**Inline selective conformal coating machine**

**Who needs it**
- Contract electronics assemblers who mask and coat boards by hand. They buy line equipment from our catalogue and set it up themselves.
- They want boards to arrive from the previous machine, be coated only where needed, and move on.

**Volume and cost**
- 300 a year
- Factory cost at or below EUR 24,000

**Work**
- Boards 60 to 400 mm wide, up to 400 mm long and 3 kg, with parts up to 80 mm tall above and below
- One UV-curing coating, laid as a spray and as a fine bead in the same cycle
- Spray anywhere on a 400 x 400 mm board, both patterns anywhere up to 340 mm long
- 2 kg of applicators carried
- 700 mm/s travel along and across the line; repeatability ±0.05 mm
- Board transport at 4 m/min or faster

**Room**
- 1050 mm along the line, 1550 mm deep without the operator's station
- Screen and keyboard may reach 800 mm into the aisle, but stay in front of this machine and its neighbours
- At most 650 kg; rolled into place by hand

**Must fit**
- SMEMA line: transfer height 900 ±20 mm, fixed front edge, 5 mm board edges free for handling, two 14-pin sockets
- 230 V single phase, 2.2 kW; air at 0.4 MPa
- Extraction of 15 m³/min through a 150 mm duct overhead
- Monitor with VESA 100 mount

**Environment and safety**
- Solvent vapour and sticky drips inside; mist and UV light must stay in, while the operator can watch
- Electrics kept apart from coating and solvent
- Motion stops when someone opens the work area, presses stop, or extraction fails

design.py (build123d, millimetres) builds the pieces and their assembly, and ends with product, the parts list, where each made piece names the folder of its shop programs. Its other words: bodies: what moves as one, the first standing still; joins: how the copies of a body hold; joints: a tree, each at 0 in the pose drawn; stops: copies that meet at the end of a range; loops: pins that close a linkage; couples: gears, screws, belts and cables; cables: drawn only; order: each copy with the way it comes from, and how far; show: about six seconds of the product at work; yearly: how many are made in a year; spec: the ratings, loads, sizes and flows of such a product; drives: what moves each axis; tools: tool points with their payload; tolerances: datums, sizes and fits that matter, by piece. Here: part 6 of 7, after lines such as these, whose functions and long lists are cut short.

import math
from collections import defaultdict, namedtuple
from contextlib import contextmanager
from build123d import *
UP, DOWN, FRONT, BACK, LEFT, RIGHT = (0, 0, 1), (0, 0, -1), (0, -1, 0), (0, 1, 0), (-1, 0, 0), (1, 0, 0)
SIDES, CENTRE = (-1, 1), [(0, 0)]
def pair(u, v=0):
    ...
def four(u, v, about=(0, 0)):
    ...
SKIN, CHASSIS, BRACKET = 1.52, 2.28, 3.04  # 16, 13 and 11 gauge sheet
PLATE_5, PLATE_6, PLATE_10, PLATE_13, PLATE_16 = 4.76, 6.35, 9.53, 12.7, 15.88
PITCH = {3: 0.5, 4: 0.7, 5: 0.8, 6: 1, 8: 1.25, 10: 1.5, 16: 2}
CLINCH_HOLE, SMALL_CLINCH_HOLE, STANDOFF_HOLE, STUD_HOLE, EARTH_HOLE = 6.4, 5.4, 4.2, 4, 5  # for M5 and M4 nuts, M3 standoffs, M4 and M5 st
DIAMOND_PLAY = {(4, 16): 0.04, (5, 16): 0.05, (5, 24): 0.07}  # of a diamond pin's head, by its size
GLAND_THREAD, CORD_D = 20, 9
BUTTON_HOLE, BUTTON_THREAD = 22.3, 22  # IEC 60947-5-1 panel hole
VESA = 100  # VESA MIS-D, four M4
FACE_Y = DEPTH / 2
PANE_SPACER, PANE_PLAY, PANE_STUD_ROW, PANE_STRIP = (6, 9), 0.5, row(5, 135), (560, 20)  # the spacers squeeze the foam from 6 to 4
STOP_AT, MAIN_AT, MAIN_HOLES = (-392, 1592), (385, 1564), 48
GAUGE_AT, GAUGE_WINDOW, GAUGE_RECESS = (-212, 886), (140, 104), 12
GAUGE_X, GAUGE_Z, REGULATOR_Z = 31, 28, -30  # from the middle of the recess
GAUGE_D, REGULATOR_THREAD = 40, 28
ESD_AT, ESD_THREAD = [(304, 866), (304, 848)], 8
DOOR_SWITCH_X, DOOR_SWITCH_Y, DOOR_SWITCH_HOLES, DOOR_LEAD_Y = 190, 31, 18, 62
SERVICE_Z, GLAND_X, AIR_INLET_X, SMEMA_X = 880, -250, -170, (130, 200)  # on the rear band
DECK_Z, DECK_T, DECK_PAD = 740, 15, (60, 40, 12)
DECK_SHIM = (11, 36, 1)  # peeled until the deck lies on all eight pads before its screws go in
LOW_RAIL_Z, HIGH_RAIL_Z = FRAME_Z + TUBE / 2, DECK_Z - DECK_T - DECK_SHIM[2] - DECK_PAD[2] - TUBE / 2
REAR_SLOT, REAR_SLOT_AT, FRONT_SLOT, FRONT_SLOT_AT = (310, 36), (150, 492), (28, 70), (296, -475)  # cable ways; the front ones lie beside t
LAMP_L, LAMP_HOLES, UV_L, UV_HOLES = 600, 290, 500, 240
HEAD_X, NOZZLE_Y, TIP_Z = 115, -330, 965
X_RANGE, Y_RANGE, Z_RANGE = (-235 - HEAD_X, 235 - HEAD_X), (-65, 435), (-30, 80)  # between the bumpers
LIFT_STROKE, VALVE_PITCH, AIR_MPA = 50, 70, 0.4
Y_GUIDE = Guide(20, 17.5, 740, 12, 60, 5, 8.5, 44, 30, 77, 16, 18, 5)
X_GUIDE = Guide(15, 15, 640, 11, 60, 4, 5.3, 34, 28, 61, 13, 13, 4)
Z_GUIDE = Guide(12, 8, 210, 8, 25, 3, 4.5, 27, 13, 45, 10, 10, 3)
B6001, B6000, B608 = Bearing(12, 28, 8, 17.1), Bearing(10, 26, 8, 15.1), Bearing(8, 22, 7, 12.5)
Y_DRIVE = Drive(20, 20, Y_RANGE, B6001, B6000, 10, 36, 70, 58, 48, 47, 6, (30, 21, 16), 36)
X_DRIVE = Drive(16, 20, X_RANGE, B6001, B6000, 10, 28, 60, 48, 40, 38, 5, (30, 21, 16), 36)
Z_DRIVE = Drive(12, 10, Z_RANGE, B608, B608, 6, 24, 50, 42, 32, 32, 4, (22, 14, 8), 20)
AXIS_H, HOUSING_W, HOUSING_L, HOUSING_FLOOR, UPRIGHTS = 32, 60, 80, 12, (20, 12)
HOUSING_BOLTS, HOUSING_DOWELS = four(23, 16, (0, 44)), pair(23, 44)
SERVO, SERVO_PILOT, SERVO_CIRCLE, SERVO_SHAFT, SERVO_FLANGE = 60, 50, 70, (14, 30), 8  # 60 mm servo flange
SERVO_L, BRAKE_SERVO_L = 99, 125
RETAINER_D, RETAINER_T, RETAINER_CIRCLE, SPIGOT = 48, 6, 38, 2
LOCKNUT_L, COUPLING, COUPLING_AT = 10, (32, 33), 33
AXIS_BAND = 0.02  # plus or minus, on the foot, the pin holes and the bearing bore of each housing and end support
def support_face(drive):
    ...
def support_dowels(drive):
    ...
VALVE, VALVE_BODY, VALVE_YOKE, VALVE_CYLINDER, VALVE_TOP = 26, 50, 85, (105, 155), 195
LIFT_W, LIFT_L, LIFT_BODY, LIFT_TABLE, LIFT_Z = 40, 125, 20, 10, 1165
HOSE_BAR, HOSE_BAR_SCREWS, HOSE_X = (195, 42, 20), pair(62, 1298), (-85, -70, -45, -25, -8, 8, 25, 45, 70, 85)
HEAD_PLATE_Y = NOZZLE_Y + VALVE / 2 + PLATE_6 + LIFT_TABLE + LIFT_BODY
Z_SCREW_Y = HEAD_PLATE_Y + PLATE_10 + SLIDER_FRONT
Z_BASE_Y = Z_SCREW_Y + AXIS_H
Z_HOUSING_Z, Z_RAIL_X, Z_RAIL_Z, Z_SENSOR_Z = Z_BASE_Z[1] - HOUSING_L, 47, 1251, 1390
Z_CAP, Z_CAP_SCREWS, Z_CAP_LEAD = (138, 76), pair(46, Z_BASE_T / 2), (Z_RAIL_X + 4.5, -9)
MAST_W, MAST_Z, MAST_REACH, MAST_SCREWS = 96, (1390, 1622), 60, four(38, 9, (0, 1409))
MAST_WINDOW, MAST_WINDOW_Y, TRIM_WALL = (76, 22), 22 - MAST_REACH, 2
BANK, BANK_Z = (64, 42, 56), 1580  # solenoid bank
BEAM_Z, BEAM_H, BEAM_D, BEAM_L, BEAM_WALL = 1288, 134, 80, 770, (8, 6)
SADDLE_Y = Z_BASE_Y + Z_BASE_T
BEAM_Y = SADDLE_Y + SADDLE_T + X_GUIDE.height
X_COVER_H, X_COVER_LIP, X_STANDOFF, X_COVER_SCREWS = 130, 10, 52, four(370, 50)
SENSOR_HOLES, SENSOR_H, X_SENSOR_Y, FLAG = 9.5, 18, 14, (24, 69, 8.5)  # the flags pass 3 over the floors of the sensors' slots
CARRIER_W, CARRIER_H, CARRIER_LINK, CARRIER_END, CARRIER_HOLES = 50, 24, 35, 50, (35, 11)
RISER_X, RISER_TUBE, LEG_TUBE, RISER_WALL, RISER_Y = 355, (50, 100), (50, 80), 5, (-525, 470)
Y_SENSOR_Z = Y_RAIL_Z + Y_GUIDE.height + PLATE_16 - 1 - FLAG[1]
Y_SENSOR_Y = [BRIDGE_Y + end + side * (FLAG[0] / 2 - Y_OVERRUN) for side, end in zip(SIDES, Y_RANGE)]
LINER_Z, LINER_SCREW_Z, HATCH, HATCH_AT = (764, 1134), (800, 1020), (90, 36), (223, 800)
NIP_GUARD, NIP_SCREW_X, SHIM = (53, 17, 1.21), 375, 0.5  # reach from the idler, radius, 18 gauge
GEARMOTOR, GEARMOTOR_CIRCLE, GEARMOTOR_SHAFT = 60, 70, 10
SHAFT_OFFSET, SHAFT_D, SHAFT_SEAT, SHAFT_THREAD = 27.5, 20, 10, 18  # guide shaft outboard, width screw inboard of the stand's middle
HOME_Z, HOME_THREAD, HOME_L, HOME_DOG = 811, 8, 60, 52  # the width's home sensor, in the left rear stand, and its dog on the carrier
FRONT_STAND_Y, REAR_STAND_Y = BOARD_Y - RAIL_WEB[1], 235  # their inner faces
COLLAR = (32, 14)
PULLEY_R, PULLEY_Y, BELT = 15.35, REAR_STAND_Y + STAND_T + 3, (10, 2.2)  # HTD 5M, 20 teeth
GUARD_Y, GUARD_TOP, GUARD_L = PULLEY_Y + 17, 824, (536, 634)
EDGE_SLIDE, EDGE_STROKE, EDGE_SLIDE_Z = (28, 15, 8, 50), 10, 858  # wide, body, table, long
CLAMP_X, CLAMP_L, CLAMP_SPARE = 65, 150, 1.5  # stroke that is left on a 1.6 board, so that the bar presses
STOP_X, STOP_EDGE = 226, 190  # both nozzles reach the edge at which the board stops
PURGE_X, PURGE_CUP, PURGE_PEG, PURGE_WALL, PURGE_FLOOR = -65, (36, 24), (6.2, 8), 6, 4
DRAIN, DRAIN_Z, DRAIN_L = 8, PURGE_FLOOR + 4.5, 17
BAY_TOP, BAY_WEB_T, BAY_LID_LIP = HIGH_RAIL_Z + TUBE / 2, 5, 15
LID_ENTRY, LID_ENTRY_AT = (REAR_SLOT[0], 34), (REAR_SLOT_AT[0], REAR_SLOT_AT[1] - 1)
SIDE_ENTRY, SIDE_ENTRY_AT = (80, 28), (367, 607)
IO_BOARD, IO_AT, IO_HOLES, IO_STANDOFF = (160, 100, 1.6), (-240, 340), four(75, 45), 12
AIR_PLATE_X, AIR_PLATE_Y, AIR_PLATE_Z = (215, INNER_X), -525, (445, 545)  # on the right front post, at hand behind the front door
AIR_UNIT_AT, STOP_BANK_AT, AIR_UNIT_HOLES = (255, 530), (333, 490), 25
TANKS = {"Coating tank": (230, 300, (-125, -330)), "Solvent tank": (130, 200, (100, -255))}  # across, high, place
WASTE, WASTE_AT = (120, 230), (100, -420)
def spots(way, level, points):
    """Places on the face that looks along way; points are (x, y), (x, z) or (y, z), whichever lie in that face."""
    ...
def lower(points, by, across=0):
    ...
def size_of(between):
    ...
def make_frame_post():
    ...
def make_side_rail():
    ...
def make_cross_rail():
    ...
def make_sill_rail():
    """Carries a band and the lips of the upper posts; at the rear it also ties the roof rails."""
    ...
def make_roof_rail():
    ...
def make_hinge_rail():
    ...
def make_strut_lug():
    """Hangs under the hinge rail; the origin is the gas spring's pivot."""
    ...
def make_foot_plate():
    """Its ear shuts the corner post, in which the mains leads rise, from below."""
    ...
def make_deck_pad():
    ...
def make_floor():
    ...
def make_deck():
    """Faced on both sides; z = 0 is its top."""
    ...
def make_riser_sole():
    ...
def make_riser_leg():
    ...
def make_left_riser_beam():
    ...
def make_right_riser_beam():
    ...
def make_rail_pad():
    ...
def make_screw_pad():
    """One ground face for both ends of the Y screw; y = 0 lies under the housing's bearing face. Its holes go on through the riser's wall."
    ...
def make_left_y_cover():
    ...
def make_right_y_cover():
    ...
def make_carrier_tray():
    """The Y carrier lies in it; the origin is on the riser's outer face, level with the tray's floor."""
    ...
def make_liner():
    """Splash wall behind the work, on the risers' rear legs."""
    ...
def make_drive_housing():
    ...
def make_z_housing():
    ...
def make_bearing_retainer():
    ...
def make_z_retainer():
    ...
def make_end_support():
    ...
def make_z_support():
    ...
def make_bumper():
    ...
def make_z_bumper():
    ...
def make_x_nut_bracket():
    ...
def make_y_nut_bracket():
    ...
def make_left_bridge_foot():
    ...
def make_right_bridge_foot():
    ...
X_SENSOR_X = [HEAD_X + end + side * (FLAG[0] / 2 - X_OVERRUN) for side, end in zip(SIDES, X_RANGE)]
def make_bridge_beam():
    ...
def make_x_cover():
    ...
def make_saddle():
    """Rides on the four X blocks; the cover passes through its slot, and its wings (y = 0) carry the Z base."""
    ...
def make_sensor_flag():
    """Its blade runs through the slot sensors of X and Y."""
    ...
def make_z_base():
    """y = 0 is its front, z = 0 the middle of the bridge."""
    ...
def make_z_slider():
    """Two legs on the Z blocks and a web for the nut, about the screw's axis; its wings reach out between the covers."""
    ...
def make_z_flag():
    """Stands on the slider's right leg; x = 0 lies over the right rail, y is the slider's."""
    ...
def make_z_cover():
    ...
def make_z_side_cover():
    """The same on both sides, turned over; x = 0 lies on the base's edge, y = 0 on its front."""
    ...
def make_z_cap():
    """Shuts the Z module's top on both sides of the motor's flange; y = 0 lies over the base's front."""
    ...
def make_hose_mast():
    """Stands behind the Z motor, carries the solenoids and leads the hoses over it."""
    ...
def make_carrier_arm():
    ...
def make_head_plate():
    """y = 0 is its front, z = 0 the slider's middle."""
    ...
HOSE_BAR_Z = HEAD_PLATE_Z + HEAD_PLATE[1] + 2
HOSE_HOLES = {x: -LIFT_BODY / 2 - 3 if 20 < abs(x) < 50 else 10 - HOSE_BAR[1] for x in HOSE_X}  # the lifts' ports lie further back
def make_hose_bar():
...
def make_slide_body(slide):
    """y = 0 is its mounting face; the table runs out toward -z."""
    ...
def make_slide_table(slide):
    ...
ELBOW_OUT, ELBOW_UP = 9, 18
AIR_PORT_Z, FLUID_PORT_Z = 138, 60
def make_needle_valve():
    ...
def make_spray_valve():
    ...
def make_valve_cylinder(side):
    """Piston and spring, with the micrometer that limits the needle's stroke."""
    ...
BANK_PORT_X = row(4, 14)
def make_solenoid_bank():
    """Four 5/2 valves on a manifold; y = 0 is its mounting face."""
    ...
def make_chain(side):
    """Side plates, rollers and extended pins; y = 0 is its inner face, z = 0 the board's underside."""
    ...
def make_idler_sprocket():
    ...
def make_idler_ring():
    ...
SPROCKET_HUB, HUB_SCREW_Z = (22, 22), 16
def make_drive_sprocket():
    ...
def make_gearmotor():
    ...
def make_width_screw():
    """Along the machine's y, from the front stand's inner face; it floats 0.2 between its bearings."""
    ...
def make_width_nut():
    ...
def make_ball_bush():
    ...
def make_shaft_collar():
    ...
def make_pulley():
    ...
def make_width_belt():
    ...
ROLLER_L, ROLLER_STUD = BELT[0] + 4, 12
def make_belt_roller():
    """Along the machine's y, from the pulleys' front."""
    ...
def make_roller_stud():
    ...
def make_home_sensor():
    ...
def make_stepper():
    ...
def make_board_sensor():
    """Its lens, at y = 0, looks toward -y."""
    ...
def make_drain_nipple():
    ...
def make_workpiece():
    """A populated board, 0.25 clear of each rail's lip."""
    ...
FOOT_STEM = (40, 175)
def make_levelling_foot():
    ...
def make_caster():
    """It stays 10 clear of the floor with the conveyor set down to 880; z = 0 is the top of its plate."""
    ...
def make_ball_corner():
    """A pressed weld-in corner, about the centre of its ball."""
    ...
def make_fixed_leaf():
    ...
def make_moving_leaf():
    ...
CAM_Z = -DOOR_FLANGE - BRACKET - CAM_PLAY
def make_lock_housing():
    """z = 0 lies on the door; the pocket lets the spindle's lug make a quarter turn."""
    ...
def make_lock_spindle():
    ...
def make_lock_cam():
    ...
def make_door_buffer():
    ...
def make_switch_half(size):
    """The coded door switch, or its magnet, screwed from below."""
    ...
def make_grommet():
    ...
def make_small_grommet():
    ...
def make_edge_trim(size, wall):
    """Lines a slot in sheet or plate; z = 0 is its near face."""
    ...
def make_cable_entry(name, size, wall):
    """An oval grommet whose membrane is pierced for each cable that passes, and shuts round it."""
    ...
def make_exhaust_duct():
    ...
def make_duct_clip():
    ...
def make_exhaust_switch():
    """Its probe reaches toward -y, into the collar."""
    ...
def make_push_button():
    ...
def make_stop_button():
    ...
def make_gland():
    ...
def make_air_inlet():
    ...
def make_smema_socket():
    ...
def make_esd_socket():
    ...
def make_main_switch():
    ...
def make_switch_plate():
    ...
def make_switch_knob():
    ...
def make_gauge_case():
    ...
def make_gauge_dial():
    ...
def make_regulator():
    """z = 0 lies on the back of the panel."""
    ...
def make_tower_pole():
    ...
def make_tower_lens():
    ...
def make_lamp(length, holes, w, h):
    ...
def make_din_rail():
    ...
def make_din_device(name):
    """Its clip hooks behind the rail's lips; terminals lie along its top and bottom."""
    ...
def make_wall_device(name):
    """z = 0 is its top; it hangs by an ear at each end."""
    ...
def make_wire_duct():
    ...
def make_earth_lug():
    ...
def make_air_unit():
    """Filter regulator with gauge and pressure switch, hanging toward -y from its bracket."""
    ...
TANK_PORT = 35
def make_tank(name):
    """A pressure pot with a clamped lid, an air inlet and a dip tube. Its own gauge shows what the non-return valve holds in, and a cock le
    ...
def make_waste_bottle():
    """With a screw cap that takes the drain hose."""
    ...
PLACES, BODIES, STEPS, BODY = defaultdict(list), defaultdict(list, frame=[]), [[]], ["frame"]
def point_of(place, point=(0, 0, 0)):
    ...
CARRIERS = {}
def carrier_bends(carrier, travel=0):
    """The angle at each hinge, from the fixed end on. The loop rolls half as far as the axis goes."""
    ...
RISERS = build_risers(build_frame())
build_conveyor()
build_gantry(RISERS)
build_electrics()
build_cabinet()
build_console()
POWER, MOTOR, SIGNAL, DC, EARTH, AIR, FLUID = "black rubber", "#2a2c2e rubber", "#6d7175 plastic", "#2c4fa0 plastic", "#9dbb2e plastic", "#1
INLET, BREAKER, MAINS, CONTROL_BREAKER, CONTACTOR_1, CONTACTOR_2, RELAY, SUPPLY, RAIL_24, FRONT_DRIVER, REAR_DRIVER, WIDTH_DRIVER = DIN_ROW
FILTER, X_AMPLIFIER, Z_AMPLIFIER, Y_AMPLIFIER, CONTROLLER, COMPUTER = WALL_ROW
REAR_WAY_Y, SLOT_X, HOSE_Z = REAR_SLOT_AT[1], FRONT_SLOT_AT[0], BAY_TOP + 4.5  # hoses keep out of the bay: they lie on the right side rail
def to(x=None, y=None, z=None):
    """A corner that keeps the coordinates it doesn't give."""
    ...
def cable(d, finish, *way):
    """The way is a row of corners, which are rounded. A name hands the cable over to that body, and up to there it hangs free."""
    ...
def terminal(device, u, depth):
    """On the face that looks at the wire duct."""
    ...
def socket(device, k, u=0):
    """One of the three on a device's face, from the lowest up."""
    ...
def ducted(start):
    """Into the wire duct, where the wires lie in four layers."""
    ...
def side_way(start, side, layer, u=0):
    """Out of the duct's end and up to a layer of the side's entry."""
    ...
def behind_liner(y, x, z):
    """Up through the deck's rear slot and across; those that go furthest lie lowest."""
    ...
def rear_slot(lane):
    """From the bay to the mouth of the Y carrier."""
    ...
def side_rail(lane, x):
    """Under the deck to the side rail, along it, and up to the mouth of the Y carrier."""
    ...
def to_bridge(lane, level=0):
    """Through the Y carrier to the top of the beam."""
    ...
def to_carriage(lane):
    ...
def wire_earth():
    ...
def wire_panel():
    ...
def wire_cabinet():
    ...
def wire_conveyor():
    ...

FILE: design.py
def wire_gantry():
    def plug(name, k, copy=0):
        return point_of(PLACES[name][copy], servo_plugs(BRAKE_SERVO_L if "Brake" in name else SERVO_L)[k])

    for k, (d, finish) in enumerate(((7, MOTOR), (6, SIGNAL))):  # power, then encoder
        x, y, z = plug("Servo", k)
        cable(d, finish, socket(Y_AMPLIFIER, 1 + k, 8 * k - 4), *behind_liner(REAR_WAY_Y + 10, x, z), to(y=y))
        (x, y, z), lane = plug("Servo", k, 1), ((17, 10)[k], -4)
        cable(d, finish, socket(X_AMPLIFIER, 1 + k, 8 * k - 4), *rear_slot(lane), *to_bridge(lane), to(x=x - 7, y=y), to(z=z + SERVO_PLUG[0] / 2))
        (x, y, z), lane = plug("Brake servo", k), ((3, -4)[k], -4)
        cable(d, MOTOR, socket(Z_AMPLIFIER, 1 + k, 8 * k - 4), *rear_slot(lane), *to_carriage(lane), to(x=HEAD_X + 110 + 25 * k), to(y=y, z=z + 55), to(x=x), to(z=z))
    inner = RISER_TUBE[0] / 2 - RISER_X + SKIN
    for k, y in enumerate(Y_SENSOR_Y):
        past_the_edges = [*behind_liner(REAR_WAY_Y + 10, inner + 16 - 6 * k, Y_SENSOR_Z - 5), to(y=RISER_Y[1] - 35)]  # 8 clear of the Y cover's end and of the liner's top
        cable(4, SIGNAL, socket(CONTROLLER, 1, -12 + 5 * k), *past_the_edges, (inner + 7 - 4.5 * k, RISER_Y[1] - 75, Y_SENSOR_Z - 13 + 4 * k), to(y=y + 40), to(y=y + 20, z=Y_SENSOR_Z - 5), to(y=y + 5 + 8 * k))
    for k, x in enumerate(X_SENSOR_X):
        lane, y = ((14.8, 19)[k], 4), BEAM_Y + X_SENSOR_Y + 10 - 5 * k
        cable(4, SIGNAL, socket(CONTROLLER, 2, 5 * k), *rear_slot(lane), *to_bridge(lane, BEAM_Z + BEAM_H / 2 + 2), to(y=y), to(x=x + 50), to(x=x + 13, y=BEAM_Y + X_SENSOR_Y + 4))
    lane = (10.6, 4)
    cable(4, SIGNAL, socket(CONTROLLER, 2, -5), *rear_slot(lane), *to_carriage(lane), to(x=HEAD_X + 150), to(y=Z_BASE_Y + Z_CAP_LEAD[1], z=Z_SENSOR_Z + 70), to(x=HEAD_X + Z_CAP_LEAD[0]), to(z=Z_SENSOR_Z + 5))
    lane = (-3.5, 4)
    cable(5, SIGNAL, *ducted(terminal(RAIL_24, -30, 18)), to(x=10), *rear_slot(lane), *to_carriage(lane), to(x=HEAD_X + 10), to(y=SADDLE_Y + BRACKET + 30), to(z=BANK_Z - BANK[2] / 2))

def lay_hoses():
    unit_x, unit_y, unit_z = AIR_UNIT_AT[0], AIR_PLATE_Y - PLATE_5 / 2 - 33, AIR_UNIT_AT[1] - 55
    bank_x, bank_y, bank_z = STOP_BANK_AT[0], AIR_PLATE_Y + PLATE_5 / 2, STOP_BANK_AT[1]
    cable(8, AIR, (-AIR_INLET_X, FACE_Y - 24, SERVICE_Z), to(y=530), to(z=DECK_Z + 50), to(x=340), to(x=400, y=495), to(x=441), to(y=400), to(y=300, z=HOSE_Z), to(y=-425),
          to(x=unit_x - 70), to(z=600), to(y=unit_y), to(z=unit_z), to(x=unit_x - 27))
    cable(6, AIR, (unit_x + 57, unit_y + 8, unit_z - 9), to(x=bank_x + 7), to(z=AIR_PLATE_Z[0] - 25), to(y=bank_y + 9), to(z=bank_z - BANK[2] / 2))

    def port(k, outer, head=False):
        """On top of a solenoid valve."""
        if head:
            return HEAD_X + BANK_PORT_X[k], SADDLE_Y + BRACKET + 24 + 12 * outer, BANK_Z + BANK[2] / 2
        return bank_x + BANK_PORT_X[k], bank_y + 24 + 12 * outer, bank_z + BANK[2] / 2

    def up_the_slot(k, outer, y, z):
        return [port(k, outer), to(z=bank_z + 55), to(x=SLOT_X - 6 + 12 * (k % 2), y=y, z=HIGH_RAIL_Z), to(z=z)]

    for k, x in enumerate((CLAMP_X, STOP_X)):
        for outer in (0, 1):
            past_the_stop = [] if k else [to(y=FRONT_STAND_Y - 32), to(x=x + 40)]
            cable(4, AIR, *up_the_slot(2 + k, outer, -490 + 10 * outer, EDGE_SLIDE_Z + 10 - 5 * outer), *past_the_stop, to(y=FRONT_STAND_Y - EDGE.body / 2), to(x=x + EDGE.w / 2))
    back, level = SKIN + GAUGE_RECESS - FACE_Y, GAUGE_AT[1] + REGULATOR_Z
    tank_air, atomising = [GAUGE_AT[0] + side * GAUGE_X for side in SIDES]
    for k, x in enumerate((tank_air, atomising)):
        cable(6, AIR, *up_the_slot(k, 0, -500, DECK_Z + 48 + 8 * k), to(y=-560), to(x=x), to(y=back + 24), to(z=level - 18))
        cable(4, AIR, (x, back + 44, level), to(y=back + 61), to(z=GAUGE_AT[1] + GAUGE_Z), to(y=back + 32.5))
    ports = [[(x + side * TANK_PORT, y, PANEL_Z + SKIN + high + 35) for side in SIDES] for _, high, (x, y) in TANKS.values()]
    (coating_air, coating), (solvent, solvent_air) = ports
    for k, (x, y, z) in enumerate((coating_air, solvent_air)):
        cable(6, AIR, (tank_air - 18, back + 32 - 12 * k, level), to(x=6 - SLOT_X - 12 * k), to(z=DECK_Z + 50), to(y=-494), to(z=590 - 15 * k), to(y=y), to(x=x), to(z=z))
    cable(6, FLUID, solvent, to(z=coating[2] - 10), to(x=coating[0] + 100, y=coating[1]), to(x=coating[0] + 8))  # to the flushing cock
    x, y, z = point_of(PLACES["Drain nipple"][0], (0, 0, DRAIN_L))
    cable(8, FLUID, (x, y, z), to(y=-450), to(x=SLOT_X, z=845), to(z=DECK_Z - 70), to(*WASTE_AT, 520), to(z=PANEL_Z + SKIN + WASTE[1]))  # falls all the way

    def over_the_mast(hole, top):
        """Through the mast's window and down to the hose bar, in a bow that leaves slack for the Z axis."""
        x, y = HEAD_X + hole, HEAD_PLATE_Y + HOSE_HOLES[hole]
        return [to(z=MAST_Z[1] + top), to(x=HEAD_X + 0.38 * hole, y=SADDLE_Y + 22 - MAST_REACH), to(z=MAST_Z[1] - 24), to(x=HEAD_X + 0.45 * hole, y=Z_SCREW_Y - 45, z=MAST_Z[1] - 50),
                "head", (x, y - 24, HOSE_BAR_Z + 42), to(y=y, z=HOSE_BAR_Z + 20)]

    def to_elbow(hole, valve, side, z):
        """On to a valve, in a bow that leaves slack for its lift."""
        x, top = HEAD_X + valve * VALVE_PITCH / 2 + side * (VALVE / 2 + ELBOW_OUT), TIP_Z + z + ELBOW_UP
        return [to(z=HOSE_BAR_Z - 22), to(y=NOZZLE_Y - 8, z=HOSE_BAR_Z - 34), "needle lift" if valve < 0 else "spray lift", (x + hole / 8, NOZZLE_Y - 26, top + 30), (x, NOZZLE_Y, top + 18), to(z=top)]

    lane = (-17, 4)
    cable(6, AIR, (unit_x + 57, unit_y - 6, unit_z + 9), to(x=bank_x + 29), to(z=AIR_PLATE_Z[0] - 45), to(y=-414), to(x=bank_x + 7, z=560), to(z=HOSE_Z), *side_rail(lane, 432), *to_carriage(lane),
          to(x=HEAD_X + 90), to(y=SADDLE_Y + BRACKET + 10, z=BANK_Z + 19), to(x=HEAD_X + BANK[0] / 2))
    for k, side in enumerate(SIDES):
        lane = (-10.5, -4 * side)
        cable(6, FLUID, (coating[0], coating[1] + 4 * side, coating[2]), to(z=HOSE_Z), *side_rail(lane, 418 - 7 * k), *to_carriage(lane), to(x=HEAD_X + 55 + 8 * k),
              *over_the_mast(8 * side, 34), *to_elbow(8 * side, side, -side, FLUID_PORT_Z))
    lane = (-17, -4)
    cable(4, AIR, (atomising + 18, back + 24, level), to(x=atomising + 45), to(z=DECK_Z + 36), to(y=-504), to(x=-SLOT_X), to(z=BAY_TOP - 12), to(x=-250), to(y=-350), to(x=300), to(x=360, z=HOSE_Z),
          *side_rail(lane, 425), *to_carriage(lane), to(x=HEAD_X + 71), *over_the_mast(HOSE_X[-1], 26), *to_elbow(HOSE_X[-1], 1, 1, FLUID_PORT_Z))
    for k, outer, hole in ((1, 0, -45), (1, 1, -25), (2, 1, 25), (2, 0, 45)):
        cable(4, AIR, "carriage", port(k, outer, True), *over_the_mast(hole, 16 + 5 * outer), to(z=LIFT_Z + LIFT_L + LIFT_PORT_H))
    for k, side, hole in ((0, -1, HOSE_X[0]), (3, 1, HOSE_X[-2])):
        cable(4, AIR, "carriage", port(k, 0, True), *over_the_mast(hole, 16), *to_elbow(hole, side, side, AIR_PORT_Z))


wire_panel()
wire_earth()
wire_cabinet()
wire_conveyor()
wire_gantry()
lay_hoses()
cable(4, SIGNAL, *side_way(terminal(RELAY, 0, 72), 1, 3), to(y=-545), to(x=280), to(y=DOOR_LEAD_Y - FACE_Y), to(z=BAND_Z[0] - 7), to(x=DOOR_SWITCH_X), to(y=DOOR_SWITCH_Y - FACE_Y + 7))  # the front door's switch


# ================================================================ what each piece is
GREY, SLATE, DARK, ALU, STAINLESS, ZINC = "#c4c4c6 paint", "#66728a paint", "#2f393b paint", "aluminium", "stainless steel", "zinc steel"
BLACK, STEEL, WHITE = "black plastic", "steel", "#e6e6e2 paint"
MADE = {
    ("mild steel S235", WHITE): ["Frame post", "Side rail", "Cross rail", "Sill rail", "Roof rail", "Hinge rail", "Strut lug", "Foot plate", "Deck pad",
                                 "Riser sole", "Riser leg", "Left riser beam", "Right riser beam", "Rail pad", "Screw pad", "Bay web", "Air plate"],
    ("mild steel S235", "chrome"): ["Deck"],
    ("mild steel S235", GREY): ["Door cheek", "Hinge bar"],
    ("mild steel S235", ZINC): ["Backing plate", "VESA plate", "Bearing retainer", "Z retainer"],
    ("alloy steel 42CrMo4", "chrome"): ["Console rod"],
    ("steel DC01", GREY): ["Upper hinge post", "Upper lock post", "Stop post", "Control post", "Lower door", "Rear door", "Gauge band", "Service band", "Gauge pan", "Door keeper", "Card holder",
                           "Strap hook", "Lower side panel", "Left side panel", "Right side panel", "Panel rib", "Roof", "Exhaust collar", "Window door", "Keyboard tray"],
    ("steel DC01", SLATE): ["Lower hinge post", "Lower lock post"],
    ("steel DC01", WHITE): ["Left Y cover", "Right Y cover", "Carrier tray", "Hose mast", "Carrier arm", "Pane retainer"],
    ("steel DC01", DARK): ["X cover", "Mouse tray"],
    ("steel DC01", "#e4e0a6 paint"): ["Liner"],
    ("steel DC01", ZINC): ["Stepper bracket", "Belt guard", "Handle backing"],
    ("galvanised steel DX51D", ZINC): ["Floor", "Electrical panel", "Bay lid"],
    ("stainless steel 304", STAINLESS): ["Sensor flag", "Z flag", "Z side cover", "Hose bar", "Wear strip", "Return strip", "Nip guard", "Clamp bar", "Stop finger", "Soak trough", "Trough end",
                                         "Purge cup", "Spill pan", "Spill pan end", "Drip tray", "Drip tray end", "Handle bar", "Sensor bracket", "Z cap"],
    ("hardened shaft steel", STEEL): ["Guide shaft"],
    ("aluminium 6063-T6", "#2f393b anodised aluminium"): ["Bridge beam", "Front rail", "Rear rail"],
    ("aluminium 6061-T6", ALU): ["Drive housing", "Z housing", "End support", "Z support", "X nut bracket", "Y nut bracket", "Left bridge foot", "Right bridge foot", "Saddle", "Z base", "Z slider",
                                 "Motor plate", "Left front stand", "Right front stand", "Left rear stand", "Right rear stand", "Left rail carrier", "Right rail carrier",
                                 "Handle post", "Lower rod bracket", "Upper rod bracket", "Console arm", "Tray support", "Monitor post"],
    ("aluminium 6061-T6", "#4d5650 anodised aluminium"): ["Head plate", "Valve plate"],
    ("aluminium 5052-H32", "#6a726a paint"): ["Z cover"],
    ("aluminium 5052-H32", "#2d5f80 paint"): ["Button strip"],
    ("rubber NBR", "black rubber"): ["Bumper", "Z bumper", "Strip curtain"],
    ("foam", "black rubber"): ["Window gasket"],
    ("acrylic", "clear"): ["Window pane"],
    ("FR4", "green plastic"): ["IO board"],
}
STANDARD = {"Foot nut": "ISO4032 M16", "Socket nut": "ISO4035 M8", "Pane nut": "ISO10511 M4", "Pane stud": "STUD M4x18", "Clinch nut": "CLINCH M5", "Board standoff": "STANDOFF M3x12",
            "Small clinch nut": "CLINCH M4", "Earth stud": "STUD M5x10", "Earth nut": "ISO7040 M5", "Flange nut": "ISO10511 M3", "Roller nut": "ISO7040 M6", "Sensor nut": "ISO4035 M8x1",
            "Fan screw": "TAPPING 4.2x13", "Wave washer": "DIN137 M20", "Door buffer": "FOOT 12x6", "E-clip 8": "DIN6799 8", "E-clip 6": "DIN6799 6",
            **{f"Bearing {size} {ring} ring": f"BEARING {size}" for size in (6000, 608) for ring in ("inner", "outer")}}
NORMS = {"Cap screw": "ISO4762 {}", "Sunk screw": "ISO10642 {}", "Set screw": "ISO4026 {}", "Dowel": "ISO2338 {}",
         "Button screw": "ISO7380 {} with thread lock patch"}  # they clamp thin sheet and stretch too little to stay tight: polyamide patch to DIN 267-28


def threads(places, d, depth, pitch=None, male=False):
    return [{"male": male, "d": d, "pitch": pitch or PITCH[d], "from": point_of(p), "to": point_of(p, (0, 0, -depth))} for p in places]


def bought(name, finish, grams, tapped=None, material=None, **more):
    return {"bought": name, "finish": finish, "grams": grams, **({"threads": tapped} if tapped else {}), **({"material": material} if material else {}), **more}


def barrel(d=BUTTON_THREAD, depth=14, top=0, pitch=1):
    return threads(spots(UP, top, CENTRE), d, depth, pitch, True)


def ring_thread(d, high, pitch=1):
    return threads(spots(UP, high, CENTRE), d, high, pitch)


def hub_thread(z, outside, bore, d=4):
    return threads(spots(BACK, outside / 2, [(0, z)]), d, (outside - bore) / 2)


def unit(name, **parts):
    """The pieces of one bought unit: (finish, grams, threads)."""
    return {part.replace("_", " "): bought(name, *sizes) for part, sizes in parts.items()}


def guide_parts(axis, guide, kind, rail_grams, block_grams):
    return {axis + " rail": bought(f"profile guide rail {kind} x {guide.length}, hardened and ground", STEEL, rail_grams),
            axis + " block": bought(f"ball guide block {kind} with end seals, preloaded", STEEL, block_grams,
                                    threads(spots(UP, guide.height, four(guide.across, guide.along)), guide.tap, 1.5 * guide.tap))}


def screw_parts(axis, drive, screw_grams, nut_grams):
    name = f"ball screw {drive.d} x {drive.lead}, class C5, hardened and ground, with flange nut and wipers"
    return {axis + " ball screw": bought(name, STEEL, screw_grams, barrel(drive.fixed.bore, COUPLING_AT - 1 - locknut_z(drive), COUPLING_AT - 2)), axis + " ball nut": bought(name, STEEL, nut_grams)}


def slide_parts(name, slide, body_grams, table_grams):
    kind = f"air cylinder with slide table, bore {slide.bore}, stroke {slide.stroke}, with ball guide and throttles"
    return {name + " body": bought(kind, "#5c665e paint", body_grams),
            name + " table": bought(kind, "#8a948c paint", table_grams, threads(spots(FRONT, -slide.body - slide.table, slide.threads), slide.size, slide.table - 0.1))}


BOUGHT = {
    **guide_parts("Y", Y_GUIDE, "size 20", 1630, 300), **guide_parts("X", X_GUIDE, "size 15", 930, 180), **guide_parts("Z", Z_GUIDE, "size 12", 135, 54),
    **screw_parts("Y", Y_DRIVE, 1620, 480), **screw_parts("X", X_DRIVE, 1010, 260), **screw_parts("Z", Z_DRIVE, 190, 170),
    **unit("angular contact ball bearing 7001, 12 x 28 x 8", Bearing_7001_inner_ring=(STEEL, 7), Bearing_7001_outer_ring=(STEEL, 15)),
    **unit("angular contact ball bearing 708, 8 x 22 x 7", Bearing_708_inner_ring=(STEEL, 4), Bearing_708_outer_ring=(STEEL, 8)),
    **unit("AC servo motor 230 V 400 W, 1.27 N m, 3000 rpm, 17-bit encoder", Servo=("#26282a paint", 1120), Servo_shaft=(STEEL, 80)),
    **unit("AC servo motor 230 V 200 W, 0.64 N m, 3000 rpm, 17-bit encoder, 24 V spring-applied brake", Brake_servo=("#d8dad6 paint", 1220), Brake_servo_shaft=(STEEL, 80)),
    "Locknut": bought("bearing locknut M12 x 1, self-locking", "blackened steel", 14, ring_thread(12, LOCKNUT_L)),
    "Z locknut": bought("bearing locknut M8 x 1, self-locking", "blackened steel", 9, ring_thread(8, LOCKNUT_L)),
    "Coupling": bought("disc coupling 32, bores 10 and 14, with clamp hubs", ALU, 55),
    "Z coupling": bought("disc coupling 32, bores 6 and 14, with clamp hubs", ALU, 58),
    "Width coupling": bought("disc coupling 25, bores 10 and 6.35, with clamp hubs", ALU, 30),
    "Slot sensor": bought("slot photo sensor 24 V, 5 mm gap", BLACK, 4),
    "Board sensor": bought("photoelectric sensor 24 V, background suppression", "red plastic", 20),
    **{name: bought("cable carrier 20 x 42, pitch 35, with end brackets and tie combs", "#3a403a plastic", 11, material="PA6") for name in ("Carrier link", "Carrier fixed end", "Carrier moving end")},
    **{name: bought(f"hexagon standoff M5 x {length}, male and female", ZINC, 21, barrel(5, 8, 0, 0.8) + threads(spots(UP, length, CENTRE), 5, 12))
       for name, length in (("Cover standoff", X_STANDOFF), ("Home dog", HOME_DOG))},
    "Thumb screw": bought("knurled thumb screw DIN 464, M4 x 8", STAINLESS, 8, barrel(4, 8, pitch=0.7)),
    "Drain nipple": bought("hose nipple M8 for a hose of 8, with sealing ring", STAINLESS, 6, barrel(DRAIN, PURGE_WALL, pitch=1.25)),
    "Deck shim": bought("peelable laminated shim 11 x 36 x 2, peeled to suit", STAINLESS, 7),
    **slide_parts("Lift", LIFT, 260, 170), **slide_parts("Edge slide", EDGE, 55, 35),
    **unit("needle dispensing valve, 0.3 MPa, stainless steel 316 and PTFE, with two locating holes", Needle_valve=("#59615a paint", 170), Needle_cylinder=("#343c38 paint", 90)),
    **unit("atomising spray valve, 0.3 MPa, stainless steel 316 and PTFE, with two locating holes", Spray_valve=("#59615a paint", 190), Spray_cylinder=("#343c38 paint", 90)),
    "Solenoid bank": bought("manifold of four 5/2 solenoid valves, 24 V 2 W", "#d8dad6 paint", 320),
    "Front chain": bought("roller chain 35, stainless, with joining link, 202 links, pins extended 9.5 to the rear", STAINLESS, 770),
    "Rear chain": bought("roller chain 35, stainless, with joining link, 202 links, pins extended 9.5 to the front", STAINLESS, 770),
    **unit("idler sprocket 35, 13 teeth, with ball bearing", Idler_sprocket=(STAINLESS, 55), Idler_ring=(STEEL, 15)),
    "Idler shim": bought("shim washer DIN 988, 6 x 12 x 0.5", STAINLESS, 0.3),
    "Strip shim": bought("shim washer DIN 988, 4 x 8 x 0.5", STAINLESS, 0.2),
    "Drive sprocket": bought("sprocket 35B13, bore 10", STAINLESS, 90, hub_thread(HUB_SCREW_Z, SPROCKET_HUB[0], GEARMOTOR_SHAFT)),
    **unit("brushless DC motor 24 V 69 W with Hall sensors and 30:1 gearbox", Gearmotor=("#26282a paint", 1260), Gearmotor_shaft=(STEEL, 40)),
    **unit("stepper motor NEMA 23, 24 V 3 A, 1.9 N m", Stepper=("#26282a paint", 1035), Stepper_shaft=(STEEL, 15)),
    **unit("lead screw Tr16 x 4, rolled, ends machined, with bronze flange nut", Width_screw=(STEEL, 870), Width_nut=("bronze", 95)),
    "Ball bush": bought("flanged linear ball bush LMK20UU", STEEL, 150),
    "Shaft collar": bought("set collar DIN 705, bore 20", ZINC, 50, hub_thread(COLLAR[1] / 2, COLLAR[0], SHAFT_D, 6)),
    "Pulley": bought("toothed pulley HTD 5M, 20 teeth, bore 10", ALU, 38, hub_thread(HUB_SCREW_Z + 2, SPROCKET_HUB[0], B6000.bore)),
    "Width belt": bought("toothed belt HTD 1295-5M x 10", "black rubber", 46, material="rubber"),
    **unit("tension roller 24 x 14 with ball bearing, stud M6", Belt_roller=(STEEL, 25), Roller_stud=(STEEL, 25, barrel(6, ROLLER_STUD, GUARD_Y - PULLEY_Y + ROLLER_STUD))),
    "Home sensor": bought("inductive sensor M8 x 60, 24 V, range 2 on all metals", STAINLESS, 15, barrel(HOME_THREAD, HOME_L, HOME_L)),
    "Workpiece": bought("the customer's populated circuit board", "#1f6b45 plastic", 380, prop=True),
    "Levelling foot": bought("levelling foot 90, M16 x 150", ZINC, 750, barrel(16, size_of(FOOT_STEM), FOOT_STEM[1], 2)),
    "Caster": bought("swivel caster 65, 100 high, 250 kg", "#3c3e42 paint", 850),
    "Ball corner": bought("weld-in ball corner R16 x 1.5", GREY, 7, material="steel DC01"),
    **unit("surface hinge 44 x 62, die-cast zinc", Fixed_leaf=("#3c3e42 paint", 55), Moving_leaf=("#3c3e42 paint", 45)),
    **unit("quarter-turn cam lock with key-locked wing knob and detent", Lock_housing=("chrome", 35, barrel(depth=18)), Lock_spindle=(BLACK, 30, threads(spots(DOWN, CAM_Z - 2.8, CENTRE), 4, 10))),
    "Lock cam": bought("lock cam 40", ZINC, 20),
    **unit("gas spring 160 N with friction stop, stroke 155", Strut_tube=("#d8dad6 paint", 170), Strut_rod=("chrome", 80)),
    "Strut pin": bought("pivot screw for gas springs, shoulder 8 x 16, thread M6 x 6", "blackened steel", 13, barrel(6, 6)),
    "Swivel pin": bought("dowel pin ISO 8734, 6 m6 x 30, hardened and ground", STEEL, 6.6),
    "Pane spacer": bought("spacer sleeve 4.3 x 6 x 9", "brass", 1),
    **{f"Diamond pin {d}x{length}": bought(f"diamond dowel pin, hardened and ground, shank {d} m6, head {d - play:.2f}, {length} long", STEEL, grams)
       for ((d, length), play), grams in zip(DIAMOND_PLAY.items(), (1.3, 2, 3))},
    "Door switch": bought("coded magnetic safety switch 24 V, two channels, range 8", "red plastic", 25, threads(spots(DOWN, 0, pair(DOOR_SWITCH_HOLES)), 4, 9)),
    "Door magnet": bought("coded magnet for the safety switch", "red plastic", 20, threads(spots(DOWN, 0, pair(DOOR_SWITCH_HOLES)), 3, 9)),
    "Grommet": bought("open grommet 50", "black rubber", 8, material="rubber"),
    "Small grommet": bought("open grommet 10, bore 6.4", "black rubber", 0.3, material="rubber"),
    "Mast grommet": bought("oval grommet 76 x 22", "black rubber", 4, material="rubber"),
    "Deck grommet": bought("oval grommet 310 x 36, for a wall of 15", "black rubber", 38, material="rubber NBR"),
    "Hatch grommet": bought("oval grommet 90 x 36", "black rubber", 5, material="rubber"),
    "Lid entry": bought("oval cable entry 310 x 34 with a membrane", "black rubber", 25, material="rubber NBR"),
    **{hand + " entry": bought("oval cable entry 80 x 28 with a membrane", "black rubber", 7, material="rubber NBR") for hand in ("Left", "Right")},
    "Exhaust switch": bought("air flow switch 24 V, two channels, open under 5 m/s", "#d8dad6 plastic", 120),
    "Flanged bush": bought("flanged plain bush 20 x 23 x 12", "bronze", 12, material="sintered bronze"),
    "Exhaust duct": bought("flexible aluminium duct 150", ALU, 120),
    "Duct clip": bought("worm drive hose clip 150", STAINLESS, 40),
    "Panel nut": bought("ring nut M22 x 1", ZINC, 9, ring_thread(BUTTON_THREAD, 4)),
    "Gauge nut": bought("ring nut M40 x 1", ZINC, 15, ring_thread(GAUGE_D, 4)),
    "Regulator nut": bought("ring nut M28 x 1", "#77797c paint", 10, ring_thread(REGULATOR_THREAD, 4)),
    "Lit button": bought("latching push button 22 with a lamp that its own contact lights, 24 V", "#d8fff4 plastic", 30, barrel()),
    "Push button": bought("push button 22, 24 V", STAINLESS, 30, barrel()),
    "Stop button": bought("emergency stop button 22, two break contacts, 24 V", "#8e1418 plastic", 60, barrel()),
    "Stop legend": bought("legend ring 60 for the stop button", "#e0c070 plastic", 4),
    "Main switch": bought("main switch 230 V 25 A, two poles, in a sealed case", BLACK, 180, threads(spots(UP, 0, four(MAIN_HOLES / 2, MAIN_HOLES / 2)), 4, 10)),
    **unit("padlockable rotary handle 72 x 72", Switch_plate=("#dc9470 plastic", 40), Switch_knob=("#8e1c24 plastic", 35)),
    **unit("pressure gauge 40, 0 to 0.6 MPa", Gauge_case=(BLACK, 60, barrel(GAUGE_D, 22)), Gauge_dial=("white plastic", 5)),
    "Regulator": bought("precision air regulator, 0.005 to 0.4 MPa", "#8b8d90 paint", 140, barrel(REGULATOR_THREAD, 9, 9)),
    "ESD socket": bought("ESD earth socket 4 mm", "#55575a plastic", 6, barrel(ESD_THREAD, pitch=1.25)),
    "Cable gland": bought("cable gland M20 x 1.5 with strain relief, for cords of 6 to 12", BLACK, 15, barrel(GLAND_THREAD, 10, pitch=1.5)),
    "Gland nut": bought("gland locknut M20 x 1.5", BLACK, 3, ring_thread(GLAND_THREAD, 6, 1.5)),
    "Air inlet": bought("bulkhead air coupling M22", "brass", 70, barrel()),
    "SMEMA socket": bought("flange socket CPC 17, 14 poles, SMEMA", BLACK, 25),
    **unit("light tower 24 V 6 W, three lamps and buzzer", Tower_pole=("#d8dad6 plastic", 200, barrel()),
           Red_lens=("red plastic", 45), Amber_lens=("orange plastic", 45), Green_lens=("green plastic", 45)),
    "White lamp": bought("LED machine lamp 24 V 12 W", "white plastic", 300),
    "UV strip": bought("UV inspection LED strip 24 V 8 W", "#9a6cf0 plastic", 110),
    **unit("monitor 19 inch, 230 V 20 W", Monitor=(BLACK, 2000, threads(spots(DOWN, 0, four(VESA / 2, VESA / 2)), 4, 10)), Screen=("#1ed2dc plastic", 900)),
    "Keyboard": bought("USB keyboard", "#24242c plastic", 520),
    "Mouse": bought("USB mouse", "#24242c plastic", 90),
    "DIN rail": bought("top-hat rail 35 x 7.5", ZINC, 240),
    "Wire duct": bought("open slotted wire duct 60 x 80", "#8f9396 plastic", 330),
    "Terminal block": bought("terminal blocks L, N, PE, 230 V 32 A", "#8f9396 plastic", 90),
    "Distribution block": bought("distribution terminals 24 V 20 A, a steady and a switched bar, a fuse for each branch", "#3a66b0 plastic", 200),
    "Circuit breaker": bought("circuit breaker 230 V C16, two poles", "white plastic", 220),
    "Control breaker": bought("circuit breaker 230 V C6, two poles", "white plastic", 220),
    "Contactor": bought("contactor 230 V 18 A, 24 V DC 18 A, three poles and a mirror contact, coil 24 V", "#55575a plastic", 480),
    "Safety relay": bought("safety relay 24 V, two channels, manual reset, feedback loop, instant and delayed outputs", "yellow plastic", 190),
    "Power supply": bought("power supply 230 V to 24 V 20 A, 480 W", ALU, 1300),
    "Chain driver": bought("brushless motor driver 24 V 4 A, which holds the set speed to 0.2% by the Hall sensors", "#2f7a4a plastic", 150),
    "Width driver": bought("stepper driver 24 V 4.2 A", BLACK, 280),
    "Mains filter": bought("mains filter 230 V 16 A", ALU, 550),
    "Servo drive": bought("servo drive 230 V, 2.8 A, 8.4 A peak, with 24 V control supply, safe torque off, dynamic brake and brake output", "#35373a plastic", 1000),
    "Motion controller": bought("motion controller 24 V 10 W, four axes", "#d8dad6 paint", 700),
    "Industrial PC": bought("industrial PC 230 V 65 W, fanless", "#26282a paint", 1900),
    "Earth lug": bought("serrated ring terminal M5 for the protective earth", "brass", 3),
    "Air unit": bought("filter regulator 0.4 MPa with lockable shut-off valve, gauge and pressure switch 24 V", "#d8dad6 paint", 650),
    "Fan": bought("fan 120 x 25, 24 V 4 W", BLACK, 160, material="PBT-GF30"),
    "Coating tank": bought("pressure tank 10 l, stainless steel 304, 0.6 MPa, with relief valve, gauge, vent cock, non-return valve in the air inlet and flushing cock", STAINLESS, 8500),
    "Solvent tank": bought("pressure tank 2 l, stainless steel 304, 0.6 MPa, with relief valve, gauge, vent cock and non-return valve in the air inlet", STAINLESS, 3200),
    "Waste bottle": bought("waste bottle 2 l with a vented cap", "#e8eae2 plastic", 160, material="HDPE"),
}


def piece_list():
    pieces = {name: {"folder": name.lower().replace(" ", "_"), "material": material, "finish": finish} for (material, finish), names in MADE.items() for name in names}
    pieces |= {name: {"bought": norm} for name, norm in STANDARD.items()} | BOUGHT
    pieces["Pane stud"]["finish"] = GREY  # their flush heads are painted with the door
    return {name: pieces.get(name) or {"bought": NORMS[name.rpartition(" ")[0]].format(name.rpartition(" ")[2])} for name in PLACES}


def in_line(pins, z):
    """The bearing's bore at z is placed from the block's foot and its two pin holes, so that both ends of a ball screw stand in line."""
    foot, holes = [0, -AXIS_H, pins[0][1]], [[x, 4 - AXIS_H, along] for x, along in pins]
    features = [{"at": foot, "place": AXIS_BAND}, *({"at": at, "position": 2 * AXIS_BAND} for at in ([0, 0, z], *holes))]
    return {"general": "ISO 2768-mK", "datums": [foot, *holes], "features": features}


TOLERANCES = {**{name: in_line(HOUSING_DOWELS, SPIGOT + drive.fixed.w) for name, drive in (("Drive housing", X_DRIVE), ("Z housing", Z_DRIVE))},
              **{name: in_line(lower(support_dowels(drive), support_face(drive)), drive.floating.w / 2 - drive.support) for name, drive in (("End support", X_DRIVE), ("Z support", Z_DRIVE))}}
STRIDE = 2 * CARRIER_LINK
STROKES = {"x": (-3, 1), "y": (0, 4)}


def carrier_pose(axis, strides):
    carrier, links = CARRIERS[axis]
    drawn, now, *ends = [carrier_bends(carrier, n * STRIDE) for n in (0, strides, *STROKES[axis])]
    return {axis: strides * STRIDE, **{name: now[k] - drawn[k] for k, (name, _) in enumerate(links) if ends[0][k] != ends[1][k] or k < carrier.low}}


def stroke(axis, start, end, seconds):
    way = 1 if end > start else -1
    return [{"move": carrier_pose(axis, n + way), "seconds": round(seconds / abs(end - start), 2), "steady": True} for n in range(start, end, way)]


SHOW = [
    {"move": {"spray lift": -LIFT_STROKE, "z": 10}, "seconds": 0.4},
    *stroke("x", 0, -3, 0.6), *stroke("y", 0, 1, 0.3), *stroke("x", -3, 1, 0.8), *stroke("y", 1, 2, 0.3), *stroke("x", 1, -2, 0.6),
    {"move": {"spray lift": 0, "needle lift": -LIFT_STROKE, "z": 60}, "seconds": 0.4},
    *stroke("y", 2, 3, 0.3),
    {"move": {"z": 0}, "seconds": 0.3},
    *stroke("x", -2, 1, 0.6),
    {"move": {"needle lift": 0, "z": Z_RANGE[1], "clamp": EDGE_STROKE - CLAMP_SPARE, "stop": EDGE_STROKE}, "seconds": 0.4},
    *stroke("y", 3, 4, 0.3),
    {"move": {"board": 400, "front chain": 1150, "rear chain": 1150}, "seconds": 1.2, "steady": True},
]


def copies(name, piece):
    return [place * piece for place in PLACES[name]]


if __name__ == "__main__":
    assembly = Compound(children=[
        *copies("Foot plate", make_foot_plate()),  # Foot plate
        *copies("Frame post", make_frame_post()),  # Frame post
        *copies("Side rail", make_side_rail()),  # Side rail
        *copies("Cross rail", make_cross_rail()),  # Cross rail
        *copies("Deck pad", make_deck_pad()),  # Deck pad
        *copies("Bay web", make_bay_web()),  # Bay web
        *copies("Air plate", make_air_plate()),  # Air plate
        *copies("Sill rail", make_sill_rail()),  # Sill rail
        *copies("Roof rail", make_roof_rail()),  # Roof rail
        *copies("Hinge rail", make_hinge_rail()),  # Hinge rail
        *copies("Strut lug", make_strut_lug()),  # Strut lug
        *copies("Foot nut", make_nut(16, 24, 14.8)),  # Foot nut
        *copies("Levelling foot", make_levelling_foot()),  # Levelling foot
        *copies("Caster", make_caster()),  # Caster
        *copies("Floor", make_floor()),  # Floor
        *copies("Electrical panel", make_electrical_panel()),  # Electrical panel
        *copies("Board standoff", make_ring(3, STANDOFF_HOLE, IO_STANDOFF)),  # Board standoff
        *copies("Small clinch nut", make_clinch_nut(4, SMALL_CLINCH_HOLE, 7.9)),  # Small clinch nut
        *copies("Earth stud", make_stud(EARTH_HOLE, 10)),  # Earth stud
        *copies("Earth lug", make_earth_lug()),  # Earth lug
        *copies("Earth nut", make_nut(5, 8, 6.2)),  # Earth nut
        *copies("Left entry", make_cable_entry("Left entry", SIDE_ENTRY, CHASSIS)),  # Left entry
        *copies("Right entry", make_cable_entry("Right entry", SIDE_ENTRY, CHASSIS)),  # Right entry
        *copies("Bay lid", make_bay_lid()),  # Bay lid
        *copies("Lid entry", make_cable_entry("Lid entry", LID_ENTRY, SKIN)),  # Lid entry
        *copies("Deck shim", make_ring(*DECK_SHIM)),  # Deck shim
        *copies("Deck", make_deck()),  # Deck
        *copies("Deck grommet", make_edge_trim(REAR_SLOT, DECK_T)),  # Deck grommet
        *copies("Left riser beam", make_left_riser_beam()),  # Left riser beam
        *copies("Riser leg", make_riser_leg()),  # Riser leg
        *copies("Riser sole", make_riser_sole()),  # Riser sole
        *copies("Rail pad", make_rail_pad()),  # Rail pad
        *copies("Screw pad", make_screw_pad()),  # Screw pad
        *copies("Right riser beam", make_right_riser_beam()),  # Right riser beam
        *copies("Left front stand", make_left_front_stand()),  # Left front stand
        *copies("Bearing 6000 inner ring", inner_ring(B6000)),  # Bearing 6000 inner ring
        *copies("Bearing 6000 outer ring", outer_ring(B6000)),  # Bearing 6000 outer ring
        *copies("Guide shaft", make_guide_shaft()),  # Guide shaft
        *copies("Shaft collar", make_shaft_collar()),  # Shaft collar
        *copies("Left rail carrier", make_left_rail_carrier()),  # Left rail carrier
        *copies("Ball bush", make_ball_bush()),  # Ball bush
        *copies("Width screw", make_width_screw()),  # Width screw
        *copies("Width nut", make_width_nut()),  # Width nut
        *copies("Home dog", make_standoff(HOME_DOG)),  # Home dog
        *copies("Left rear stand", make_left_rear_stand()),  # Left rear stand
        *copies("Pulley", make_pulley()),  # Pulley
        *copies("Right front stand", make_right_front_stand()),  # Right front stand
        *copies("Right rail carrier", make_right_rail_carrier()),  # Right rail carrier
        *copies("Right rear stand", make_right_rear_stand()),  # Right rear stand
        *copies("Home sensor", make_home_sensor()),  # Home sensor
        *copies("Sensor nut", make_nut(HOME_THREAD, 13, 4)),  # Sensor nut
        *copies("Width belt", make_width_belt()),  # Width belt
        *copies("Width coupling", make_coupling(25, 30, (B6000.bore, 6.35))),  # Width coupling
        *copies("Stepper bracket", make_stepper_bracket()),  # Stepper bracket
        *copies("Stepper", make_stepper()),  # Stepper
        *copies("Stepper shaft", make_motor_shaft(6.35, 21)),  # Stepper shaft
        *copies("Belt guard", make_belt_guard()),  # Belt guard
        *copies("Belt roller", make_belt_roller()),  # Belt roller
        *copies("Roller stud", make_roller_stud()),  # Roller stud
        *copies("Roller nut", make_nut(6, 10, 7)),  # Roller nut
        *copies("Spill pan", make_spill_pan()),  # Spill pan
        *copies("Spill pan end", make_spill_pan_end()),  # Spill pan end
        *copies("Front rail", make_front_rail()),  # Front rail
        *copies("Wear strip", make_wear_strip()),  # Wear strip
        *copies("Return strip", make_return_strip()),  # Return strip
        *copies("Idler sprocket", make_idler_sprocket()),  # Idler sprocket
        *copies("Idler ring", make_idler_ring()),  # Idler ring
        *copies("Idler shim", make_ring(6.1, 12, SHIM)),  # Idler shim
        *copies("Strip shim", make_ring(4.1, 8, SHIM)),  # Strip shim
        *copies("Nip guard", make_nip_guard()),  # Nip guard
        *copies("Motor plate", make_motor_plate()),  # Motor plate
        *copies("Gearmotor", make_gearmotor()),  # Gearmotor
        *copies("Gearmotor shaft", make_motor_shaft(GEARMOTOR_SHAFT, 30, flat=True)),  # Gearmotor shaft
        *copies("Drive sprocket", make_drive_sprocket()),  # Drive sprocket
        *copies("Front chain", make_chain(-1)),  # Front chain
        *copies("Rear rail", make_rear_rail()),  # Rear rail
        *copies("Rear chain", make_chain(1)),  # Rear chain
        *copies("Workpiece", make_workpiece()),  # Workpiece
        *copies("Edge slide body", make_slide_body(EDGE)),  # Edge slide body
        *copies("Edge slide table", make_slide_table(EDGE)),  # Edge slide table
        *copies("Clamp bar", make_clamp_bar()),  # Clamp bar
        *copies("Stop finger", make_stop_finger()),  # Stop finger
        *copies("Sensor bracket", make_sensor_bracket()),  # Sensor bracket
        *copies("Board sensor", make_board_sensor()),  # Board sensor
        *copies("Soak trough", make_soak_trough()),  # Soak trough
        *copies("Trough end", make_trough_end()),  # Trough end
        *copies("Thumb screw", make_thumb_screw()),  # Thumb screw
        *copies("Purge cup", make_purge_cup()),  # Purge cup
        *copies("Drain nipple", make_drain_nipple()),  # Drain nipple
        *copies("Y rail", make_guide_rail(Y_GUIDE)),  # Y rail
        *copies("Y block", make_guide_block(Y_GUIDE)),  # Y block
        *copies("Left Y cover", make_left_y_cover()),  # Left Y cover
        *copies("Right Y cover", make_right_y_cover()),  # Right Y cover
        *copies("Slot sensor", make_slot_sensor()),  # Slot sensor
        *copies("Y ball screw", make_ball_screw(Y_DRIVE)),  # Y ball screw
        *copies("Y ball nut", make_ball_nut(Y_DRIVE)),  # Y ball nut
        *copies("Y nut bracket", make_y_nut_bracket()),  # Y nut bracket
        *copies("Bearing retainer", make_bearing_retainer()),  # Bearing retainer
        *copies("Bumper", make_bumper()),  # Bumper
        *copies("Bearing 7001 inner ring", inner_ring(B6001)),  # Bearing 7001 inner ring
        *copies("Bearing 7001 outer ring", outer_ring(B6001)),  # Bearing 7001 outer ring
        *copies("Drive housing", make_drive_housing()),  # Drive housing

        *copies("Locknut", make_locknut(X_DRIVE.fixed)),  # Locknut
        *copies("Coupling", make_coupling(*COUPLING, (X_DRIVE.stub, SERVO_SHAFT[0]))),  # Coupling
        *copies("Servo", make_servo(SERVO_L)),  # Servo
        *copies("Servo shaft", make_motor_shaft(*SERVO_SHAFT)),  # Servo shaft
        *copies("End support", make_end_support()),  # End support
        *copies("E-clip 8", make_e_clip(10)),  # E-clip 8
        *copies("Carrier tray", make_carrier_tray()),  # Carrier tray
        *copies("Bridge beam", make_bridge_beam()),  # Bridge beam
        *copies("Left bridge foot", make_left_bridge_foot()),  # Left bridge foot
        *copies("Right bridge foot", make_right_bridge_foot()),  # Right bridge foot
        *copies("X rail", make_guide_rail(X_GUIDE)),  # X rail
        *copies("X block", make_guide_block(X_GUIDE)),  # X block
        *copies("X ball screw", make_ball_screw(X_DRIVE)),  # X ball screw
        *copies("X ball nut", make_ball_nut(X_DRIVE)),  # X ball nut
        *copies("X nut bracket", make_x_nut_bracket()),  # X nut bracket
        *copies("Sensor flag", make_sensor_flag()),  # Sensor flag
        *copies("Saddle", make_saddle()),  # Saddle
        *copies("Cover standoff", make_standoff(X_STANDOFF)),  # Cover standoff
        *copies("X cover", make_x_cover()),  # X cover
        *copies("Z base", make_z_base()),  # Z base
        *copies("Z rail", make_guide_rail(Z_GUIDE)),  # Z rail
        *copies("Z block", make_guide_block(Z_GUIDE)),  # Z block
        *copies("Z ball screw", make_ball_screw(Z_DRIVE)),  # Z ball screw
        *copies("Z ball nut", make_ball_nut(Z_DRIVE)),  # Z ball nut
        *copies("Z slider", make_z_slider()),  # Z slider
        *copies("Z retainer", make_z_retainer()),  # Z retainer
        *copies("Z bumper", make_z_bumper()),  # Z bumper
        *copies("Bearing 708 inner ring", inner_ring(B608)),  # Bearing 708 inner ring
        *copies("Bearing 708 outer ring", outer_ring(B608)),  # Bearing 708 outer ring
        *copies("Z housing", make_z_housing()),  # Z housing
        *copies("Z locknut", make_locknut(Z_DRIVE.fixed)),  # Z locknut
        *copies("Z coupling", make_coupling(*COUPLING, (Z_DRIVE.stub, SERVO_SHAFT[0]))),  # Z coupling
        *copies("Brake servo", make_servo(BRAKE_SERVO_L)),  # Brake servo
        *copies("Brake servo shaft", make_motor_shaft(*SERVO_SHAFT)),  # Brake servo shaft
        *copies("Z support", make_z_support()),  # Z support
        *copies("Bearing 608 inner ring", inner_ring(B608)),  # Bearing 608 inner ring
        *copies("Bearing 608 outer ring", outer_ring(B608)),  # Bearing 608 outer ring
        *copies("E-clip 6", make_e_clip(8)),  # E-clip 6
        *copies("Z flag", make_z_flag()),  # Z flag
        *copies("Z cover", make_z_cover()),  # Z cover
        *copies("Z side cover", make_z_side_cover()),  # Z side cover
        *copies("Z cap", make_z_cap()),  # Z cap
        *copies("Hose mast", make_hose_mast()),  # Hose mast
        *copies("Mast grommet", make_edge_trim(MAST_WINDOW, BRACKET)),  # Mast grommet
        *copies("Carrier arm", make_carrier_arm()),  # Carrier arm
        *copies("Solenoid bank", make_solenoid_bank()),  # Solenoid bank
        *copies("Carrier fixed end", make_carrier_end(pin=True)),  # Carrier fixed end
        *copies("Carrier moving end", make_carrier_end(pin=False)),  # Carrier moving end
        *copies("Carrier link", make_carrier_link()),  # Carrier link
        *copies("Head plate", make_head_plate()),  # Head plate
        *copies("Hose bar", make_hose_bar()),  # Hose bar
        *copies("Small grommet", make_small_grommet()),  # Small grommet
        *copies("Lift body", make_slide_body(LIFT)),  # Lift body
        *copies("Lift table", make_slide_table(LIFT)),  # Lift table
        *copies("Valve plate", make_valve_plate()),  # Valve plate
        *copies("Needle valve", make_needle_valve()),  # Needle valve
        *copies("Needle cylinder", make_valve_cylinder(-1)),  # Needle cylinder
        *copies("Spray valve", make_spray_valve()),  # Spray valve
        *copies("Spray cylinder", make_valve_cylinder(1)),  # Spray cylinder
        *copies("Liner", make_liner()),  # Liner
        *copies("Hatch grommet", make_edge_trim(HATCH, SKIN)),  # Hatch grommet
        *copies("DIN rail", make_din_rail()),  # DIN rail
        *copies("Wire duct", make_wire_duct()),  # Wire duct
        *copies("Terminal block", make_din_device("Terminal block")),  # Terminal block
        *copies("Circuit breaker", make_din_device("Circuit breaker")),  # Circuit breaker
        *copies("Control breaker", make_din_device("Control breaker")),  # Control breaker
        *copies("Contactor", make_din_device("Contactor")),  # Contactor
        *copies("Safety relay", make_din_device("Safety relay")),  # Safety relay
        *copies("Power supply", make_din_device("Power supply")),  # Power supply
        *copies("Distribution block", make_din_device("Distribution block")),  # Distribution block
        *copies("Chain driver", make_din_device("Chain driver")),  # Chain driver
        *copies("Width driver", make_din_device("Width driver")),  # Width driver
        *copies("Mains filter", make_wall_device("Mains filter")),  # Mains filter
        *copies("Servo drive", make_wall_device("Servo drive")),  # Servo drive
        *copies("Motion controller", make_wall_device("Motion controller")),  # Motion controller
        *copies("Industrial PC", make_wall_device("Industrial PC")),  # Industrial PC
        *copies("IO board", make_io_board()),  # IO board
        *copies("Air unit", make_air_unit()),  # Air unit
        *copies("Drip tray", make_drip_tray()),  # Drip tray
        *copies("Drip tray end", make_drip_tray_end()),  # Drip tray end
        *copies("Coating tank", make_tank("Coating tank")),  # Coating tank
        *copies("Solvent tank", make_tank("Solvent tank")),  # Solvent tank
        *copies("Waste bottle", make_waste_bottle()),  # Waste bottle
        *copies("White lamp", make_lamp(LAMP_L, LAMP_HOLES, 30, 26)),  # White lamp
        *copies("UV strip", make_lamp(UV_L, UV_HOLES, 20, 10)),  # UV strip
        *copies("Lower hinge post", make_lower_hinge_post()),  # Lower hinge post
        *copies("Clinch nut", make_clinch_nut(5, CLINCH_HOLE, 8.7)),  # Clinch nut
        *copies("Lower lock post", make_lower_lock_post()),  # Lower lock post
        *copies("Door keeper", make_door_keeper()),  # Door keeper
        *copies("Upper hinge post", make_upper_hinge_post()),  # Upper hinge post
        *copies("Upper lock post", make_upper_lock_post()),  # Upper lock post
        *copies("Stop post", make_stop_post()),  # Stop post
        *copies("Card holder", make_card_holder()),  # Card holder
        *copies("Strap hook", make_strap_hook()),  # Strap hook
        *copies("Stop legend", make_ring(BUTTON_HOLE, 60, SKIN)),  # Stop legend
        *copies("Stop button", make_stop_button()),  # Stop button
        *copies("Panel nut", make_nut(BUTTON_THREAD, 26, 4)),  # Panel nut
        *copies("Door buffer", make_door_buffer()),  # Door buffer
        *copies("Control post", make_control_post()),  # Control post
        *copies("Button strip", make_button_strip()),  # Button strip
        *copies("Lit button", make_push_button()),  # Lit button
        *copies("Push button", make_push_button()),  # Push button
        *copies("Main switch", make_main_switch()),  # Main switch
        *copies("Switch plate", make_switch_plate()),  # Switch plate
        *copies("Switch knob", make_switch_knob()),  # Switch knob
        *copies("Grommet", make_grommet()),  # Grommet
        *copies("Backing plate", make_backing_plate()),  # Backing plate
        *copies("Lower rod bracket", make_lower_rod_bracket()),  # Lower rod bracket
        *copies("Upper rod bracket", make_upper_rod_bracket()),  # Upper rod bracket
        *copies("Gauge band", make_gauge_band()),  # Gauge band
        *copies("Gauge pan", make_gauge_pan()),  # Gauge pan
        *copies("Gauge case", make_gauge_case()),  # Gauge case
        *copies("Gauge dial", make_gauge_dial()),  # Gauge dial
        *copies("Gauge nut", make_ring(GAUGE_D, 47, 4)),  # Gauge nut
        *copies("Regulator", make_regulator()),  # Regulator
        *copies("Regulator nut", make_ring(REGULATOR_THREAD, 40, 4)),  # Regulator nut
        *copies("ESD socket", make_esd_socket()),  # ESD socket
        *copies("Socket nut", make_nut(8, 13, 4)),  # Socket nut
        *copies("Door switch", make_switch_half(4)),  # Door switch
        *copies("Service band", make_service_band()),  # Service band
        *copies("Cable gland", make_gland()),  # Cable gland
        *copies("Gland nut", make_nut(GLAND_THREAD, 26, 6)),  # Gland nut
        *copies("Air inlet", make_air_inlet()),  # Air inlet
        *copies("SMEMA socket", make_smema_socket()),  # SMEMA socket
        *copies("Flange nut", make_nut(3, 5.5, 4)),  # Flange nut
        *copies("Lower door", make_lower_door()),  # Lower door
        *copies("Lock housing", make_lock_housing()),  # Lock housing
        *copies("Lock spindle", make_lock_spindle()),  # Lock spindle
        *copies("Lock cam", make_lock_cam()),  # Lock cam
        *copies("Fixed leaf", make_fixed_leaf()),  # Fixed leaf
        *copies("Moving leaf", make_moving_leaf()),  # Moving leaf
        *copies("Rear door", make_rear_door()),  # Rear door
        *copies("Door magnet", make_switch_half(3)),  # Door magnet
        *copies("Roof", make_roof()),  # Roof
        *copies("Ball corner", make_ball_corner()),  # Ball corner
        *copies("Exhaust collar", make_exhaust_collar()),  # Exhaust collar
        *copies("Red lens", make_tower_lens()),  # Red lens
        *copies("Amber lens", make_tower_lens()),  # Amber lens
        *copies("Green lens", make_tower_lens()),  # Green lens
        *copies("Tower pole", make_tower_pole()),  # Tower pole
        *copies("Exhaust switch", make_exhaust_switch()),  # Exhaust switch
        *copies("Exhaust duct", make_exhaust_duct()),  # Exhaust duct
        *copies("Duct clip", make_duct_clip()),  # Duct clip
        *copies("Window door", make_window_door()),  # Window door
        *copies("Door cheek", make_door_cheek()),  # Door cheek
        *copies("Hinge bar", make_hinge_bar()),  # Hinge bar
        *copies("Pane stud", make_stud(STUD_HOLE, 18)),  # Pane stud
        *copies("Handle bar", make_handle_bar()),  # Handle bar
        *copies("Handle post", make_handle_post()),  # Handle post
        *copies("Handle backing", make_handle_backing()),  # Handle backing
        *copies("Pane spacer", make_ring(4.3, *PANE_SPACER)),  # Pane spacer
